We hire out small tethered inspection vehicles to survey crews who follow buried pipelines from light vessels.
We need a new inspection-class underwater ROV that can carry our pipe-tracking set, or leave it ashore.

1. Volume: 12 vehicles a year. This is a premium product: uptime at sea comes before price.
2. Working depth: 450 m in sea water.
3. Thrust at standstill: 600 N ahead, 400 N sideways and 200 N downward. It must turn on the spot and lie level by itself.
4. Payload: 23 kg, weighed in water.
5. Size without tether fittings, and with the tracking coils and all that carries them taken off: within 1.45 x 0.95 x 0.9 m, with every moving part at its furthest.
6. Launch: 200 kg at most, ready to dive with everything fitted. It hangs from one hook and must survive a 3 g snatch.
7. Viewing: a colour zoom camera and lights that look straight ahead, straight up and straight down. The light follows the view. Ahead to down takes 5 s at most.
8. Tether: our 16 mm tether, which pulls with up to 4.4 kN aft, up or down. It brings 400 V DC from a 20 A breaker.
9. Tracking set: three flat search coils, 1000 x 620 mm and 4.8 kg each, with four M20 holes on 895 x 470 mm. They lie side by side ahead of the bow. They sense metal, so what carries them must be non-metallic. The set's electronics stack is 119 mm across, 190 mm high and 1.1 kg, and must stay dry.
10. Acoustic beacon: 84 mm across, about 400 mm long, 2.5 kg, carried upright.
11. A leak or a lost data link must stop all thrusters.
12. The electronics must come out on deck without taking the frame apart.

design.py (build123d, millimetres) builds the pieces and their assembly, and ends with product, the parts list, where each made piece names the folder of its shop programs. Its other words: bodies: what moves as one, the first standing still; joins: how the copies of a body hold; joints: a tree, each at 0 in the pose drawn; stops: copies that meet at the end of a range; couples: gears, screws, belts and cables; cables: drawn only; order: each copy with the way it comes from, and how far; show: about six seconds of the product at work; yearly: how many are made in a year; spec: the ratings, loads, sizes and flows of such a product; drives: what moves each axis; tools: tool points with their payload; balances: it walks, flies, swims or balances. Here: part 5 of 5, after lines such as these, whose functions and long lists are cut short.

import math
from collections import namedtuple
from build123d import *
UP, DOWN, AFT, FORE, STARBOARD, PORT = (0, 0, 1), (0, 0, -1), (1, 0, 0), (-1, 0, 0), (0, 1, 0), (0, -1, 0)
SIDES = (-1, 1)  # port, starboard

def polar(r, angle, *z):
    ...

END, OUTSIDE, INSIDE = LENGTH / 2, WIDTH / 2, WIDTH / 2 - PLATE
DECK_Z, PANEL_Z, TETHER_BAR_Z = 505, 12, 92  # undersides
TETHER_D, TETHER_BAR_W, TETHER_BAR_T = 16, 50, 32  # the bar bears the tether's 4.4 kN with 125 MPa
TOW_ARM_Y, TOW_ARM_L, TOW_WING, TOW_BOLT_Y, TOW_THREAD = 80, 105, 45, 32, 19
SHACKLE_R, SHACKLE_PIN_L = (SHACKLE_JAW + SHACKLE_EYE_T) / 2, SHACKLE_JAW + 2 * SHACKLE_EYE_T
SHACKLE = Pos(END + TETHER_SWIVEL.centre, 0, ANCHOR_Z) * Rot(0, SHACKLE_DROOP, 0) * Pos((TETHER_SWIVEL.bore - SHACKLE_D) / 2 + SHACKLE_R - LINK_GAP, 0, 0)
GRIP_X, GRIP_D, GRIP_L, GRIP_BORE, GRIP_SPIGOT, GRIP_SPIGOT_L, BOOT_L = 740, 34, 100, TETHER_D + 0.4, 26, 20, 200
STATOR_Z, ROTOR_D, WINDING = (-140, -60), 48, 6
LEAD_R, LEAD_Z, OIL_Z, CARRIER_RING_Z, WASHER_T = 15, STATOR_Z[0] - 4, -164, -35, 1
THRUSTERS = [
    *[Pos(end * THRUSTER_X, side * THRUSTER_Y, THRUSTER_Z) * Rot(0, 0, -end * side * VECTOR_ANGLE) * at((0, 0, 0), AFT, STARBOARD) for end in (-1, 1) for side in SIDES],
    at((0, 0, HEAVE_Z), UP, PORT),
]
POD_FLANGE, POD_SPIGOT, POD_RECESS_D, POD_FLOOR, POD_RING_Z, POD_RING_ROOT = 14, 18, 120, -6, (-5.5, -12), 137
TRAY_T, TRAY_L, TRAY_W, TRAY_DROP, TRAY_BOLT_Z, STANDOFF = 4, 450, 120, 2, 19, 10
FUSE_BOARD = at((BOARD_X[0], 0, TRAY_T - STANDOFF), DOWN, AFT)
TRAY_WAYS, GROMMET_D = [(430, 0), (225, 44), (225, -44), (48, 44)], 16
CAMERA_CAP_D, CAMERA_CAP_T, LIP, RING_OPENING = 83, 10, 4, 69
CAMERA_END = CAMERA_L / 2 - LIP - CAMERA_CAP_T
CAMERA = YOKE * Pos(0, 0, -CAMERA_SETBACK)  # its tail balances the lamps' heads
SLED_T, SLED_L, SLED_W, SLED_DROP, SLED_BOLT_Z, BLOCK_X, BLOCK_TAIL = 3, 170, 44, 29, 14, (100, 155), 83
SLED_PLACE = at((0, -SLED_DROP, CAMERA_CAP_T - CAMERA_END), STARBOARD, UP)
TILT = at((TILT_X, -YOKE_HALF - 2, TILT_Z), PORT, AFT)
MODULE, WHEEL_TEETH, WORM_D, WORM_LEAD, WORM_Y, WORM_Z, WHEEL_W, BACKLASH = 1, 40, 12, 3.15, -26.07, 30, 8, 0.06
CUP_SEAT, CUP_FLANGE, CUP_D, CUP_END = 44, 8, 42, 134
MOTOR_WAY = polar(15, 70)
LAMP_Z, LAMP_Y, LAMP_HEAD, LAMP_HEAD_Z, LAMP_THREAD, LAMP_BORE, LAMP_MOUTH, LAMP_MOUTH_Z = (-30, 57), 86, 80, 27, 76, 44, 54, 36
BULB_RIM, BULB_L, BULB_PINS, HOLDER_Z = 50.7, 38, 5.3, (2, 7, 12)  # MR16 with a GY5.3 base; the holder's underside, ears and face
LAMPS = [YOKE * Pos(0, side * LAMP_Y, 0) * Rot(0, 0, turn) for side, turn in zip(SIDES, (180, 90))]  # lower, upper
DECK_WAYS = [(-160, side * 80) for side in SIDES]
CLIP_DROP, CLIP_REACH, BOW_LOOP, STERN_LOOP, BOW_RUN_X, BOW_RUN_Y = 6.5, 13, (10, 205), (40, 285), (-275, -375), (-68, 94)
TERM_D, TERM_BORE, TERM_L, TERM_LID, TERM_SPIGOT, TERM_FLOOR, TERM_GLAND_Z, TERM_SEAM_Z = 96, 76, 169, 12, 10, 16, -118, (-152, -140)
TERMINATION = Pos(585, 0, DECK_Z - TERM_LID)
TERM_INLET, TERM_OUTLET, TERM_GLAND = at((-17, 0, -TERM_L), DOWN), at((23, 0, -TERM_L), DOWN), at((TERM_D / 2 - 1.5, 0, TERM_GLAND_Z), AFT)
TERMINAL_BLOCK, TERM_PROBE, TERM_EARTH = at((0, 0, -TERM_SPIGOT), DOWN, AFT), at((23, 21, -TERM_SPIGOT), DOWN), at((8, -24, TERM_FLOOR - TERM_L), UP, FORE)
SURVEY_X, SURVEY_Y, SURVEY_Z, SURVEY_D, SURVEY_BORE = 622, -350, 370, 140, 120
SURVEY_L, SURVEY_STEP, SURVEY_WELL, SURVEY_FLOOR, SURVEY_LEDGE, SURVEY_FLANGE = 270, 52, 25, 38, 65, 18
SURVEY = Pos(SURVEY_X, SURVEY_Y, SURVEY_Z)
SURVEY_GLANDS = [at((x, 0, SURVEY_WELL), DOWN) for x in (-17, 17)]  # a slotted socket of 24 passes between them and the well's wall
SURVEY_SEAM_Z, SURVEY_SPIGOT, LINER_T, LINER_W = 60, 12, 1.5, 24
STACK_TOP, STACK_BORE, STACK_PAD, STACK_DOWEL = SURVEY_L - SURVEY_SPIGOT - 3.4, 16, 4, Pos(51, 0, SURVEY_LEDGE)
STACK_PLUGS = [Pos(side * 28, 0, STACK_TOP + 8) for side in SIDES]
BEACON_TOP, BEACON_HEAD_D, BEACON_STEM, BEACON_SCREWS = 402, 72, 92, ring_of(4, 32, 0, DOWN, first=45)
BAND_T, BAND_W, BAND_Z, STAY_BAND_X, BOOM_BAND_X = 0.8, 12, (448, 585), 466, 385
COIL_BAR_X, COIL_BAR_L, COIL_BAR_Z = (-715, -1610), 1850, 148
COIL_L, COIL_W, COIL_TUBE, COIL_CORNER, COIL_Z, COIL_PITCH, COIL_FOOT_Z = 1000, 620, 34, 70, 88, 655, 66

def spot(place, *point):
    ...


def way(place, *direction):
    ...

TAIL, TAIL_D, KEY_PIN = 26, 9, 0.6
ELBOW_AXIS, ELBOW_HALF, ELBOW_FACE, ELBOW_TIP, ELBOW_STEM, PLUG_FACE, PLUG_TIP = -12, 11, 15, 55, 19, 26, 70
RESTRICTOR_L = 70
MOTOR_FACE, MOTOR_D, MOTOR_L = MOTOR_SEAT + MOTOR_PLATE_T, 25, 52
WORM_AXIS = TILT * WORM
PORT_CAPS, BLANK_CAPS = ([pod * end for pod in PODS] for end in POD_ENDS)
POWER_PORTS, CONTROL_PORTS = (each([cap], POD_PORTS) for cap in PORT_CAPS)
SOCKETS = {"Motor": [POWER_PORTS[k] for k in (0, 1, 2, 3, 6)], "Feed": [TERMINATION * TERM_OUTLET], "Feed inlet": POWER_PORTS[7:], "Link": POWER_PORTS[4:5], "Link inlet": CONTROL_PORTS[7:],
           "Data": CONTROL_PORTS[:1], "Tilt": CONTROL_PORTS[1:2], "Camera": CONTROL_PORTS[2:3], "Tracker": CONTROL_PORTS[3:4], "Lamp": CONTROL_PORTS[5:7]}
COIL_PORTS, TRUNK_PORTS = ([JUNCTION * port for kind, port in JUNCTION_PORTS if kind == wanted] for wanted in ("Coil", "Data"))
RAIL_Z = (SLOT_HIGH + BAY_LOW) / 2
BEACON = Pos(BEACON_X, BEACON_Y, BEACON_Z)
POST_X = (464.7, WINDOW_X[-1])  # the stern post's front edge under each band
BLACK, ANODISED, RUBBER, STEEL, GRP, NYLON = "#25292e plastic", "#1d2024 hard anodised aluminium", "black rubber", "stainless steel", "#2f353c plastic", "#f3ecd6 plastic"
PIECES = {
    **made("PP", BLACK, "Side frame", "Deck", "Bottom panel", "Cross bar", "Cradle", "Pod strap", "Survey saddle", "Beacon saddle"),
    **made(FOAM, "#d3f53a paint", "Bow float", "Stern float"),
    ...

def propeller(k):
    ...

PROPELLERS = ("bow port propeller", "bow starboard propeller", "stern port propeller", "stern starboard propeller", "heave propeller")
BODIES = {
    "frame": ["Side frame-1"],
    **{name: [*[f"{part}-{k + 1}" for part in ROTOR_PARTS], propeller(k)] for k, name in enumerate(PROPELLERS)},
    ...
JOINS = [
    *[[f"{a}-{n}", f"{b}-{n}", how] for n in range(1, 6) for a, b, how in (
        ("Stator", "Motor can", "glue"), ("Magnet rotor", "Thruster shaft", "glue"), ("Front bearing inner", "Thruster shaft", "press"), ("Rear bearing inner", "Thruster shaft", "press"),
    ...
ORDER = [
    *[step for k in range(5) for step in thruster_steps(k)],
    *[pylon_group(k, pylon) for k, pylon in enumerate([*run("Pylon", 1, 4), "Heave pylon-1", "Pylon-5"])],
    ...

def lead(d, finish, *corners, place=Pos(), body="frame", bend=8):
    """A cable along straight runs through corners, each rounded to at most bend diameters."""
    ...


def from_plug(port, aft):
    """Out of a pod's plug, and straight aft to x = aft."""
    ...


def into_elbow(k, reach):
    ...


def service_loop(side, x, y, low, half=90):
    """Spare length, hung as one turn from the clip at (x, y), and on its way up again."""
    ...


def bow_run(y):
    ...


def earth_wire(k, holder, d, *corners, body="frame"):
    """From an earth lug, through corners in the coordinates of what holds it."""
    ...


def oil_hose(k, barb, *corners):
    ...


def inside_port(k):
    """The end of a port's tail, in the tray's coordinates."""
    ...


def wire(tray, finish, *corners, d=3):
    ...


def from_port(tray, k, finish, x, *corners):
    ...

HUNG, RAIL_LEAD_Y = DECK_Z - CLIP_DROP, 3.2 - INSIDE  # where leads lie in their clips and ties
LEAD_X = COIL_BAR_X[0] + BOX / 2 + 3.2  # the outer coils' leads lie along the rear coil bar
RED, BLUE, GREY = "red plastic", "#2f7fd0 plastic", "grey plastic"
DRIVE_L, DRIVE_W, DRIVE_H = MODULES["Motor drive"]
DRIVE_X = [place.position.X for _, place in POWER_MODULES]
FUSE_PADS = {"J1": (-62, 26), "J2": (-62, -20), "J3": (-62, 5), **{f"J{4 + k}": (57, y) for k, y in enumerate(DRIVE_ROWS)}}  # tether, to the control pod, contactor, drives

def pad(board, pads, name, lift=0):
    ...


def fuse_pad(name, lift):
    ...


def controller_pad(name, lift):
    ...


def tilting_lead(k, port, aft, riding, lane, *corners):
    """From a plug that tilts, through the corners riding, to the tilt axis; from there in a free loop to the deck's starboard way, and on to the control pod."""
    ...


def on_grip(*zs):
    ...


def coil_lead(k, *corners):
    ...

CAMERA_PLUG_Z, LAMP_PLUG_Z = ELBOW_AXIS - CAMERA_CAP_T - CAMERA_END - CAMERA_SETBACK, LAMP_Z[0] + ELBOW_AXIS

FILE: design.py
# Rails. The surface unit, with its 20 A breaker, insulation monitor and emergency stop, feeds 400 V DC down the tether to the termination can: 17.8 A with every drive at its limit and the lamps on.
#   400 V, 16 A: feed (two 10 A contacts a pole) > power pod > contactor > fuse board F1 to F5, 5 A each > five drives (limited to 3.2 A from the bus and 6 A a phase) > a 10 mm lead of three phases and earth to each motor.
#   400 V, 0.4 A: fuse board F6, 1 A > link > converter.   400 V, 1.4 A: F7, 2 A > a core of its own in the link > lamp dimmer.   120 V, 2.1 A each: dimmer > lamp leads > two 250 W lamps.
#   24 V, 3.2 A of the converter's 6: converter > controller board, where each feed that leaves the pod has its own fast fuse: F2 tilt bridge 1.5 A, F3 camera 0.5 A, F4 survey pod 2.5 A, F5 contactor coil 0.25 A.
#   24 V held, 0.35 A: F1 > diode > 4400 uF > logic, depth sensor, telemetry unit and coil. They ride through 0.1 s without the converter, while a wet feed blows its fuse.
#   5 V, 0.3 A: on the controller, for its logic and the compass. The potentiometer has it through 1 k, and its wiper comes back through 10 k to a clamp, so a flooded tilt unit harms neither.
#   Tilt motor: the controller's H-bridge, and the potentiometer: its analogue input, five cores of the tilt lead. Depth sensor: a 16-bit converter on the controller, 0.02 m a count.
#   Video and data: blue lead > telemetry unit > controller > J2 (A, B and their ground) > link > RS485 from drive to drive, ended in the last.
#   Pipe tracker: three coil leads > junction > eight-core lead > survey pod > white lead (24 V and a serial pair) > telemetry unit > blue lead.
#   Leak probes: the control pod's to J8, the power pod's by the link to J2, the termination can's by the blue lead to J10.
#   Earth: the tether's earth core runs on in each lead, to a lug of its own in the termination can, both pods, each motor can and each lamp.
#   Stop: the pilot's enable button, a leak or a lost link makes the controller drop the contactor's coil (in the link), which cuts all five drives; a leak also trips the surface unit.
CABLES = [
    # the tether's unloaded end has the slack for every swing of the grip, and lies in a radius of 140
    lead(TETHER_D, "#3a3c3e plastic", *[spot(TERMINATION * TERM_INLET, 0, 0, RESTRICTOR_L + z) for z in (0, 29)], (550, -18, 165), (588, -38, GRIP_D / 2), *on_grip(-20, 0), bend=10),
    lead(TETHER_D, "#e6c619 plastic", *on_grip(0, GRIP_L + BOOT_L + 10), (GRIP_X + 400, 0, TETHER_D / 2), bend=10),
    lead(10, BLUE, *[spot(TERMINATION * TERM_GLAND, 0, 0, z) for z in (25, 60)], (690, TOW_ARM_Y, 290), (680, TOW_ARM_Y, 165), (520, TOW_ARM_Y, 165), *from_plug(CONTROL_PORTS[0], 450)[::-1], bend=12),
    lead(12, RUBBER, *[spot(SOCKETS["Feed"][0], 0, 0, PLUG_TIP + z) for z in (0, 50)], (500, -120, 170), *from_plug(POWER_PORTS[7], 420)[::-1]),
    lead(12, RUBBER, *from_plug(POWER_PORTS[4], 465), *from_plug(CONTROL_PORTS[7], 465)[::-1]),
    lead(10, RUBBER, *from_plug(POWER_PORTS[2], 440), (440, -48, 174), (170, -48, 190), (90, -170, 275), *service_loop(-1, *BOW_LOOP, 290), *bow_run(BOW_RUN_Y[0]), *into_elbow(0, 62)),
    lead(10, RUBBER, *from_plug(POWER_PORTS[0], 405), (405, -30, 156), (190, -30, 156), (90, 170, 275), *service_loop(1, *BOW_LOOP, 290), *bow_run(BOW_RUN_Y[1]), *into_elbow(1, 62)),
    lead(10, RUBBER, *from_plug(POWER_PORTS[3], 455), (455, -32, 215), (130, -32, 168), (40, -200, 250), *service_loop(-1, *STERN_LOOP, 300), *into_elbow(2, 45)),
    lead(10, RUBBER, *from_plug(POWER_PORTS[1], 420), (420, -14, 190), (160, -14, 200), (40, 200, 250), *service_loop(1, *STERN_LOOP, 300), *into_elbow(3, 45)),
    lead(10, RUBBER, *from_plug(POWER_PORTS[6], 400), (400, -100, 100), (400, -31, 135), (120, -45, 135), (120, -10, 250), *into_elbow(4, 65)),
    tilting_lead(6, 2, 440, [(0, 105, CAMERA_PLUG_Z), (-48, 56, -110), (-48, 34, -48), (-85, 8, -14), (-105, 4, -14)], 0, (-130, 92, 300), (200, 70, 215), (300, 48, 190), (440, 48, 178)),
    tilting_lead(7, 5, 392, [(0, -168, LAMP_PLUG_Z), (-48, -168, LAMP_PLUG_Z), (-48, -32, -32), (-85, -10, -10), (-105, -10, -10)], -1, (-150, 60, 300), (-60, 20, 130), (392, 20, 140), (392, 100, 105)),
    tilting_lead(8, 6, 412, [(-90, LAMP_Y, LAMP_PLUG_Z), (-90, 16, -10), (-120, 14, -10)], 1, (-100, 62, 300), (-60, 40, 130), (412, 40, 150), (412, 110, 105)),
    lead(8, RUBBER, *from_plug(CONTROL_PORTS[1], 455), (455, 30, 178), (200, 20, 225), (40, -70, 280), (-160, -80, 330), (*DECK_WAYS[0], 675), *into_elbow(5, 36)),
    lead(6, "white plastic", *from_plug(CONTROL_PORTS[3], 432), (470, -60, 150), (520, -230, 145), (639, -350, 300), spot(SURVEY * SURVEY_GLANDS[1], 0, 0, 22), bend=14),
    lead(6, RUBBER, spot(SURVEY * SURVEY_GLANDS[0], 0, 0, 22), (605, -350, 300), (470, -345, 150), (330, RAIL_LEAD_Y, RAIL_Z), (-430, RAIL_LEAD_Y, RAIL_Z), *from_plug(TRUNK_PORTS[0], -540)[::-1]),
    coil_lead(0, (-580, -376, 130), (-600, -470, 130), (LEAD_X, -520, COIL_BAR_Z), (LEAD_X, -790, COIL_BAR_Z), (-580, -790, COIL_Z + 30)),
    coil_lead(1, (-580, -200, COIL_Z)),
    coil_lead(2, (-580, -200, 160), (LEAD_X, -120, COIL_BAR_Z), (LEAD_X, 790, COIL_BAR_Z), (-580, 790, COIL_Z + 30)),
    # cords: a line that is lashed along the tether; lanyards from band to band of the survey pod, from that pod's band to the stay, and on the beacon's stem
    lead(12, "black plastic", spot(SHACKLE, 6, SHACKLE_R + 10, 0), (GRIP_X - 60, GRIP_D, 6), (GRIP_X + GRIP_L, GRIP_D, 6), (GRIP_X + 400, TETHER_D, 6)),
    lead(3, RED, *[polar(SURVEY_D / 2 + 4, -15, z) for z in (SURVEY_L - LINER_W / 2, BAND_Z[0] - SURVEY_Z)], place=SURVEY),
    lead(6, "black plastic", (POST_X[1] + 4, -OUTSIDE - 4, BAND_Z[1]), (393, -OUTSIDE - 4, 616)),
    lead(1.6, GREY, (20, 0, 0), (20, 0, -45), (6, 0, 5 - BEACON_STEM), place=BEACON),
    oil_hose(0, 0, (60, -330, 225), (-200, -300, 232), (-400, -140, 232)), oil_hose(1, 1, (120, -300, 235), (-100, 0, 240), (-400, 100, 232)), oil_hose(2, 4, (130, -365, 200), (130, -340, 265)),
    oil_hose(3, 2, (170, -290, 245), (150, 0, 275), (150, 250, 250)), oil_hose(4, 3, (100, -345, 165), (-20, -330, 250), (-85, -120, 400)),
    # inside the thrusters, lamps, camera and tilt unit
    *[lead(1.8, colour, (ROTOR_D / 2 + 1, y, LEAD_Z - x), (LEAD_R + x, y, LEAD_Z - x), (LEAD_R + x, y, -166 - x), (5.9, y, -166 - x), place=t, bend=3)
      for t in THRUSTERS for colour, (x, y) in zip((RED, BLUE, GREY), (polar(1.1, 60 + 120 * k) for k in range(3)))],
    *[lead(2, "white plastic", (2 * side, 0, LAMP_Z[0] + TAIL), (2 * side, 0, HOLDER_Z[0]), place=lamp, body="camera") for lamp in LAMPS for side in SIDES],
    lead(4, GREY, (0, 0, TAIL - CAMERA_CAP_T - CAMERA_END), spot(SLED_PLACE, BLOCK_TAIL, 0, SLED_DROP), place=CAMERA, body="camera"),
    *[lead(1.6, colour, (2 * side, 0, MOTOR_FACE + MOTOR_L), (2 * side, 0, CUP_END - TAIL - 3), place=WORM_AXIS) for colour, side in zip((RED, BLUE), SIDES)],
    lead(2, GREY, (*MOTOR_WAY, 5), (*MOTOR_WAY, 110), polar(6, 70, 110), place=WORM_AXIS),
    # earth wires
    *[earth_wire(k, THRUSTERS[k], 1.5, (0, 14, -165), (0, 6, -165)) for k in range(5)],
    earth_wire(5, PORT_CAPS[0], 2.5, (41.7, -18, POD_FLOOR - 2)), earth_wire(6, PORT_CAPS[1], 2.5, (41.7, -18, POD_FLOOR - 2)),
    *[earth_wire(7 + k, lamp, 1.5, (-8, 9, LAMP_Z[0] + 23), (-3.4, 3, LAMP_Z[0] + 23), body="camera") for k, lamp in enumerate(LAMPS)],
    earth_wire(9, TERMINATION, 2.5, (-17, -16, 22 - TERM_L), (-17, -4.5, 22 - TERM_L)),
    # inside the termination can and the survey pod
    lead(6, RED, (-17, 0, TAIL - TERM_L), (-17, 0, -100), (-6, 0, -60), (-6, 0, -30), place=TERMINATION),
    lead(5, RED, (23, 0, TAIL - TERM_L), (23, 0, -135), (6, 12, -70), (6, 12, -30), place=TERMINATION),
    lead(4, BLUE, (TERM_D / 2 + 23.5, 0, TERM_GLAND_Z), (24, 0, TERM_GLAND_Z), (6, -12, -70), (6, -12, -30), place=TERMINATION, bend=4),
    lead(1.6, GREY, spot(TERM_PROBE, 0, 0, 12) - (2.5, 0, 0), (15, 21, -22), place=TERMINATION),
    *[lead(3, GREY, spot(g, 0, 0, 22), spot(g, 0, 0, -19), (4 * side, 0, SURVEY_LEDGE - 8), (4 * side, 0, STACK_TOP + 26), spot(plug, 0, 0, 18), spot(plug, 0, 0, 3), place=SURVEY, bend=3)
      for g, plug, side in zip(SURVEY_GLANDS, STACK_PLUGS, SIDES)],
    # inside the power pod: motor leads; feed, link and contactor; a fused pair to each drive; RS485 from the link through all five drives; leak probe
    *[from_port(0, k, RED, x, (x, inside_port(k).Y, z)) for k, x, z in ((1, DRIVE_X[0], TRAY_T + DRIVE_H), (2, DRIVE_X[1], TRAY_T + DRIVE_H), (6, DRIVE_X[4], -DRIVE_H))],
    *[from_port(0, k, RED, x, (x, math.copysign(DRIVE_W / 2, inside_port(k).Y), inside_port(k).Z)) for k, x in ((0, DRIVE_X[2]), (3, DRIVE_X[3]))],
    from_port(0, 7, RED, 60, (130, -36, -42), *fuse_pad("J1", 36)),
    from_port(0, 4, RED, 20, (130, 36, -42), *[pad(FUSE_BOARD, FUSE_PADS, "J2", lift) - (out, 0, 0) for out, lift in ((32, 32), (32, 7), (7, 7))]),
    wire(0, RED, (224, 0, -26), *fuse_pad("J3", 18), d=4),
    from_port(0, 4, GREY, 16, (90, 44, -28), (204, 40, -26), (204, 20, -26)),
    *[wire(0, RED, *fuse_pad(name, 26)[::-1], (340, side * 50, -28), (227, side * 50, -28), (227, side * 45, -12), (227, side * 45, 16), (x, side * 45, 16), (x, side * DRIVE_W / 2, 16))
      for name, side, x in (("J8", -1, DRIVE_X[0]), ("J4", 1, DRIVE_X[1]))],
    wire(0, RED, *fuse_pad("J7", 26)[::-1], (430, -2, -34), (430, -2, 42), (DRIVE_X[2], -2, 42), (DRIVE_X[2], -2, TRAY_T + DRIVE_H)),
    wire(0, RED, *fuse_pad("J5", 26)[::-1], (430, 2, -34), (430, 2, 18), (DRIVE_X[3] + DRIVE_L / 2, 2, 18)),
    wire(0, RED, *fuse_pad("J6", 44)[::-1], (DRIVE_X[4] + 15, 0, -52), (DRIVE_X[4] + 15, 0, -DRIVE_H)),
    from_port(0, 4, GREY, 24, (70, 40, -20), (DRIVE_X[4], 40, -14), (DRIVE_X[4], DRIVE_W / 2, -14)),
    wire(0, GREY, (DRIVE_X[4] - DRIVE_L / 2, 18, -12), (66, 18, -12), (*TRAY_WAYS[3], -12), (*TRAY_WAYS[3], 16), (54, 18, 16), (DRIVE_X[0] - DRIVE_L / 2, 18, 16)),
    *[wire(0, GREY, (a + DRIVE_L / 2, 18, 16), (b - DRIVE_L / 2, 18, 16)) for a, b in zip(DRIVE_X[:3], DRIVE_X[1:4])],
    from_port(0, 4, GREY, 18, (44, 26, -28), (44, 8, -28)),
    # inside the control pod: tilt, the camera's video and its 24 V, tether data, the can's leak probe, the tracker's data and its 24 V, depth, lamps, link; then from unit to unit
    from_port(1, 1, GREY, controller_pad("J3", 0)[1].X, controller_pad("J3", 0)[1]),
    from_port(1, 2, GREY, 262, (262, inside_port(2).Y, TRAY_T + 24)),
    from_port(1, 2, RED, 30, (100, 26, 40), *controller_pad("J11", 28)),
    from_port(1, 0, BLUE, 30, (60, -52, 23), (280, -52, 20), (280, -28, 20)),
    from_port(1, 0, GREY, 40, (60, -38, 34), *controller_pad("J10", 22)),
    from_port(1, 3, BLUE, 30, (60, 52, 23), (280, 52, 20), (280, 28, 20)),
    from_port(1, 3, RED, 24, (70, 47, 28), (150, 47, 28), *controller_pad("J12", 16)),
    from_port(1, 4, GREY, 46, (46, 44, 34), *controller_pad("J4", 22)),
    *[from_port(1, k, "white plastic", 300, (300, inside_port(k).Y, -26)) for k in (5, 6)],
    from_port(1, 7, RED, 130, (130, -30, inside_port(7).Z)),
    from_port(1, 7, GREY, 50, (100, -48, -24), (223, -45, -24), (223, -45, 36), *controller_pad("J2", 24)),
    from_port(1, 7, RED, 36, (90, -36, -28), (205, -16, -28), (230, -16, -16), (250, -16, -16)),
    wire(1, RED, (185, 30, -12), (185, 44, -12), (*TRAY_WAYS[1], -12), (*TRAY_WAYS[1], 32), *controller_pad("J1", 20)),
    wire(1, GREY, (265, -30, -18), (265, -43, -18), (227, -43, -18), (227, -43, 42), *controller_pad("J7", 30)),
    wire(1, GREY, (393, 0, -25), (*TRAY_WAYS[0], -25), (*TRAY_WAYS[0], 48), (300, -30, 48), *controller_pad("J8", 36)),
    wire(1, GREY, (240, 0, 24), *controller_pad("J5", 12)),
    wire(1, GREY, (385, 17, 10), (385, 42, 10), (340, 42, 40), (180, 36, 44), *controller_pad("J6", 32)),
]

product = {
    "name": "Inspection-class ROV with five thrusters and a pipe-tracker array",
    "yearly": 12,
    "pieces": PIECES,
    "bodies": BODIES,
    "joins": JOINS,
    "joints": [
        *[{"name": name, "type": "hinge", "on": "frame", "moves": name, "at": t.position, "axis": way(t, *UP)} for name, t in zip(PROPELLERS, THRUSTERS)],
        {"name": "camera tilt", "type": "hinge", "on": "frame", "moves": "camera", "at": TILT.position, "axis": STARBOARD, "range": [-90, 90]},
        {"name": "tilt worm", "type": "hinge", "on": "frame", "moves": "worm", "at": WORM_AXIS.position, "axis": AFT},
    ],
    "stops": [{"joint": "camera tilt", "at": side * 90, "between": ["Camera clamp-1", f"Stop screw-{n}"]} for n, side in enumerate(SIDES, 1)],
    "couples": [{"follows": "tilt worm", "drive": "camera tilt", "ratio": WHEEL_TEETH, "between": ["Worm-1", "Worm wheel-1"]}],
    "drives": [
        *[{"joint": name, "by": [f"Stator-{n}", f"Magnet rotor-{n}"], "rated": 4.8, "peak": 6, "speed": 13200} for n, name in enumerate(PROPELLERS, 1)],  # direct, 2200 rpm
        {"joint": "camera tilt", "by": ["Gearmotor-1", "Gearmotor shaft-1"], "rated": 1.3, "peak": 3, "speed": 22},  # 0.15 N m x 40 x 31% gives 1.9, and 3.7 at the peak; the worm holds without a brake
    ],
    "tools": [{"on": "Bottom panel-1", "at": (0, 0, PANEL_Z), "payload_kg": 23}],
    "balances": True,  # it swims
    "cables": CABLES,
    "order": ORDER,
    "show": [
        {"light": True, "seconds": 0.5},
        {"move": dict(zip(PROPELLERS, (-720, 720, 720, -720, 0))), "seconds": 1.2, "steady": True},
        {"move": {**dict(zip(PROPELLERS, (-1080, 1080, 1080, -1080, -1080))), "camera tilt": -80}, "seconds": 1.8},
        {"move": {**dict(zip(PROPELLERS, (-1800, 360, 360, -1800, -1260))), "camera tilt": -30}, "seconds": 1.3},
        {"move": {**dict(zip(PROPELLERS, (-2520, -360, 1080, -1080, -1440))), "camera tilt": 20}, "seconds": 1.3},
    ],
    "spec": {
        "grams": 117000 + 37000 + 14000,  # vehicle, mission gear, lead
        "volts": 400, "watts": 7100, "ip": 68,
        "loads": [*[{"on": "Tether swivel-1", "newtons": 4400, "way": pull} for pull in (AFT, UP, DOWN)],
                  *[{"on": propeller(k), "newtons": 226, "way": way(t, *DOWN)} for k, t in enumerate(THRUSTERS)]],
    },
}
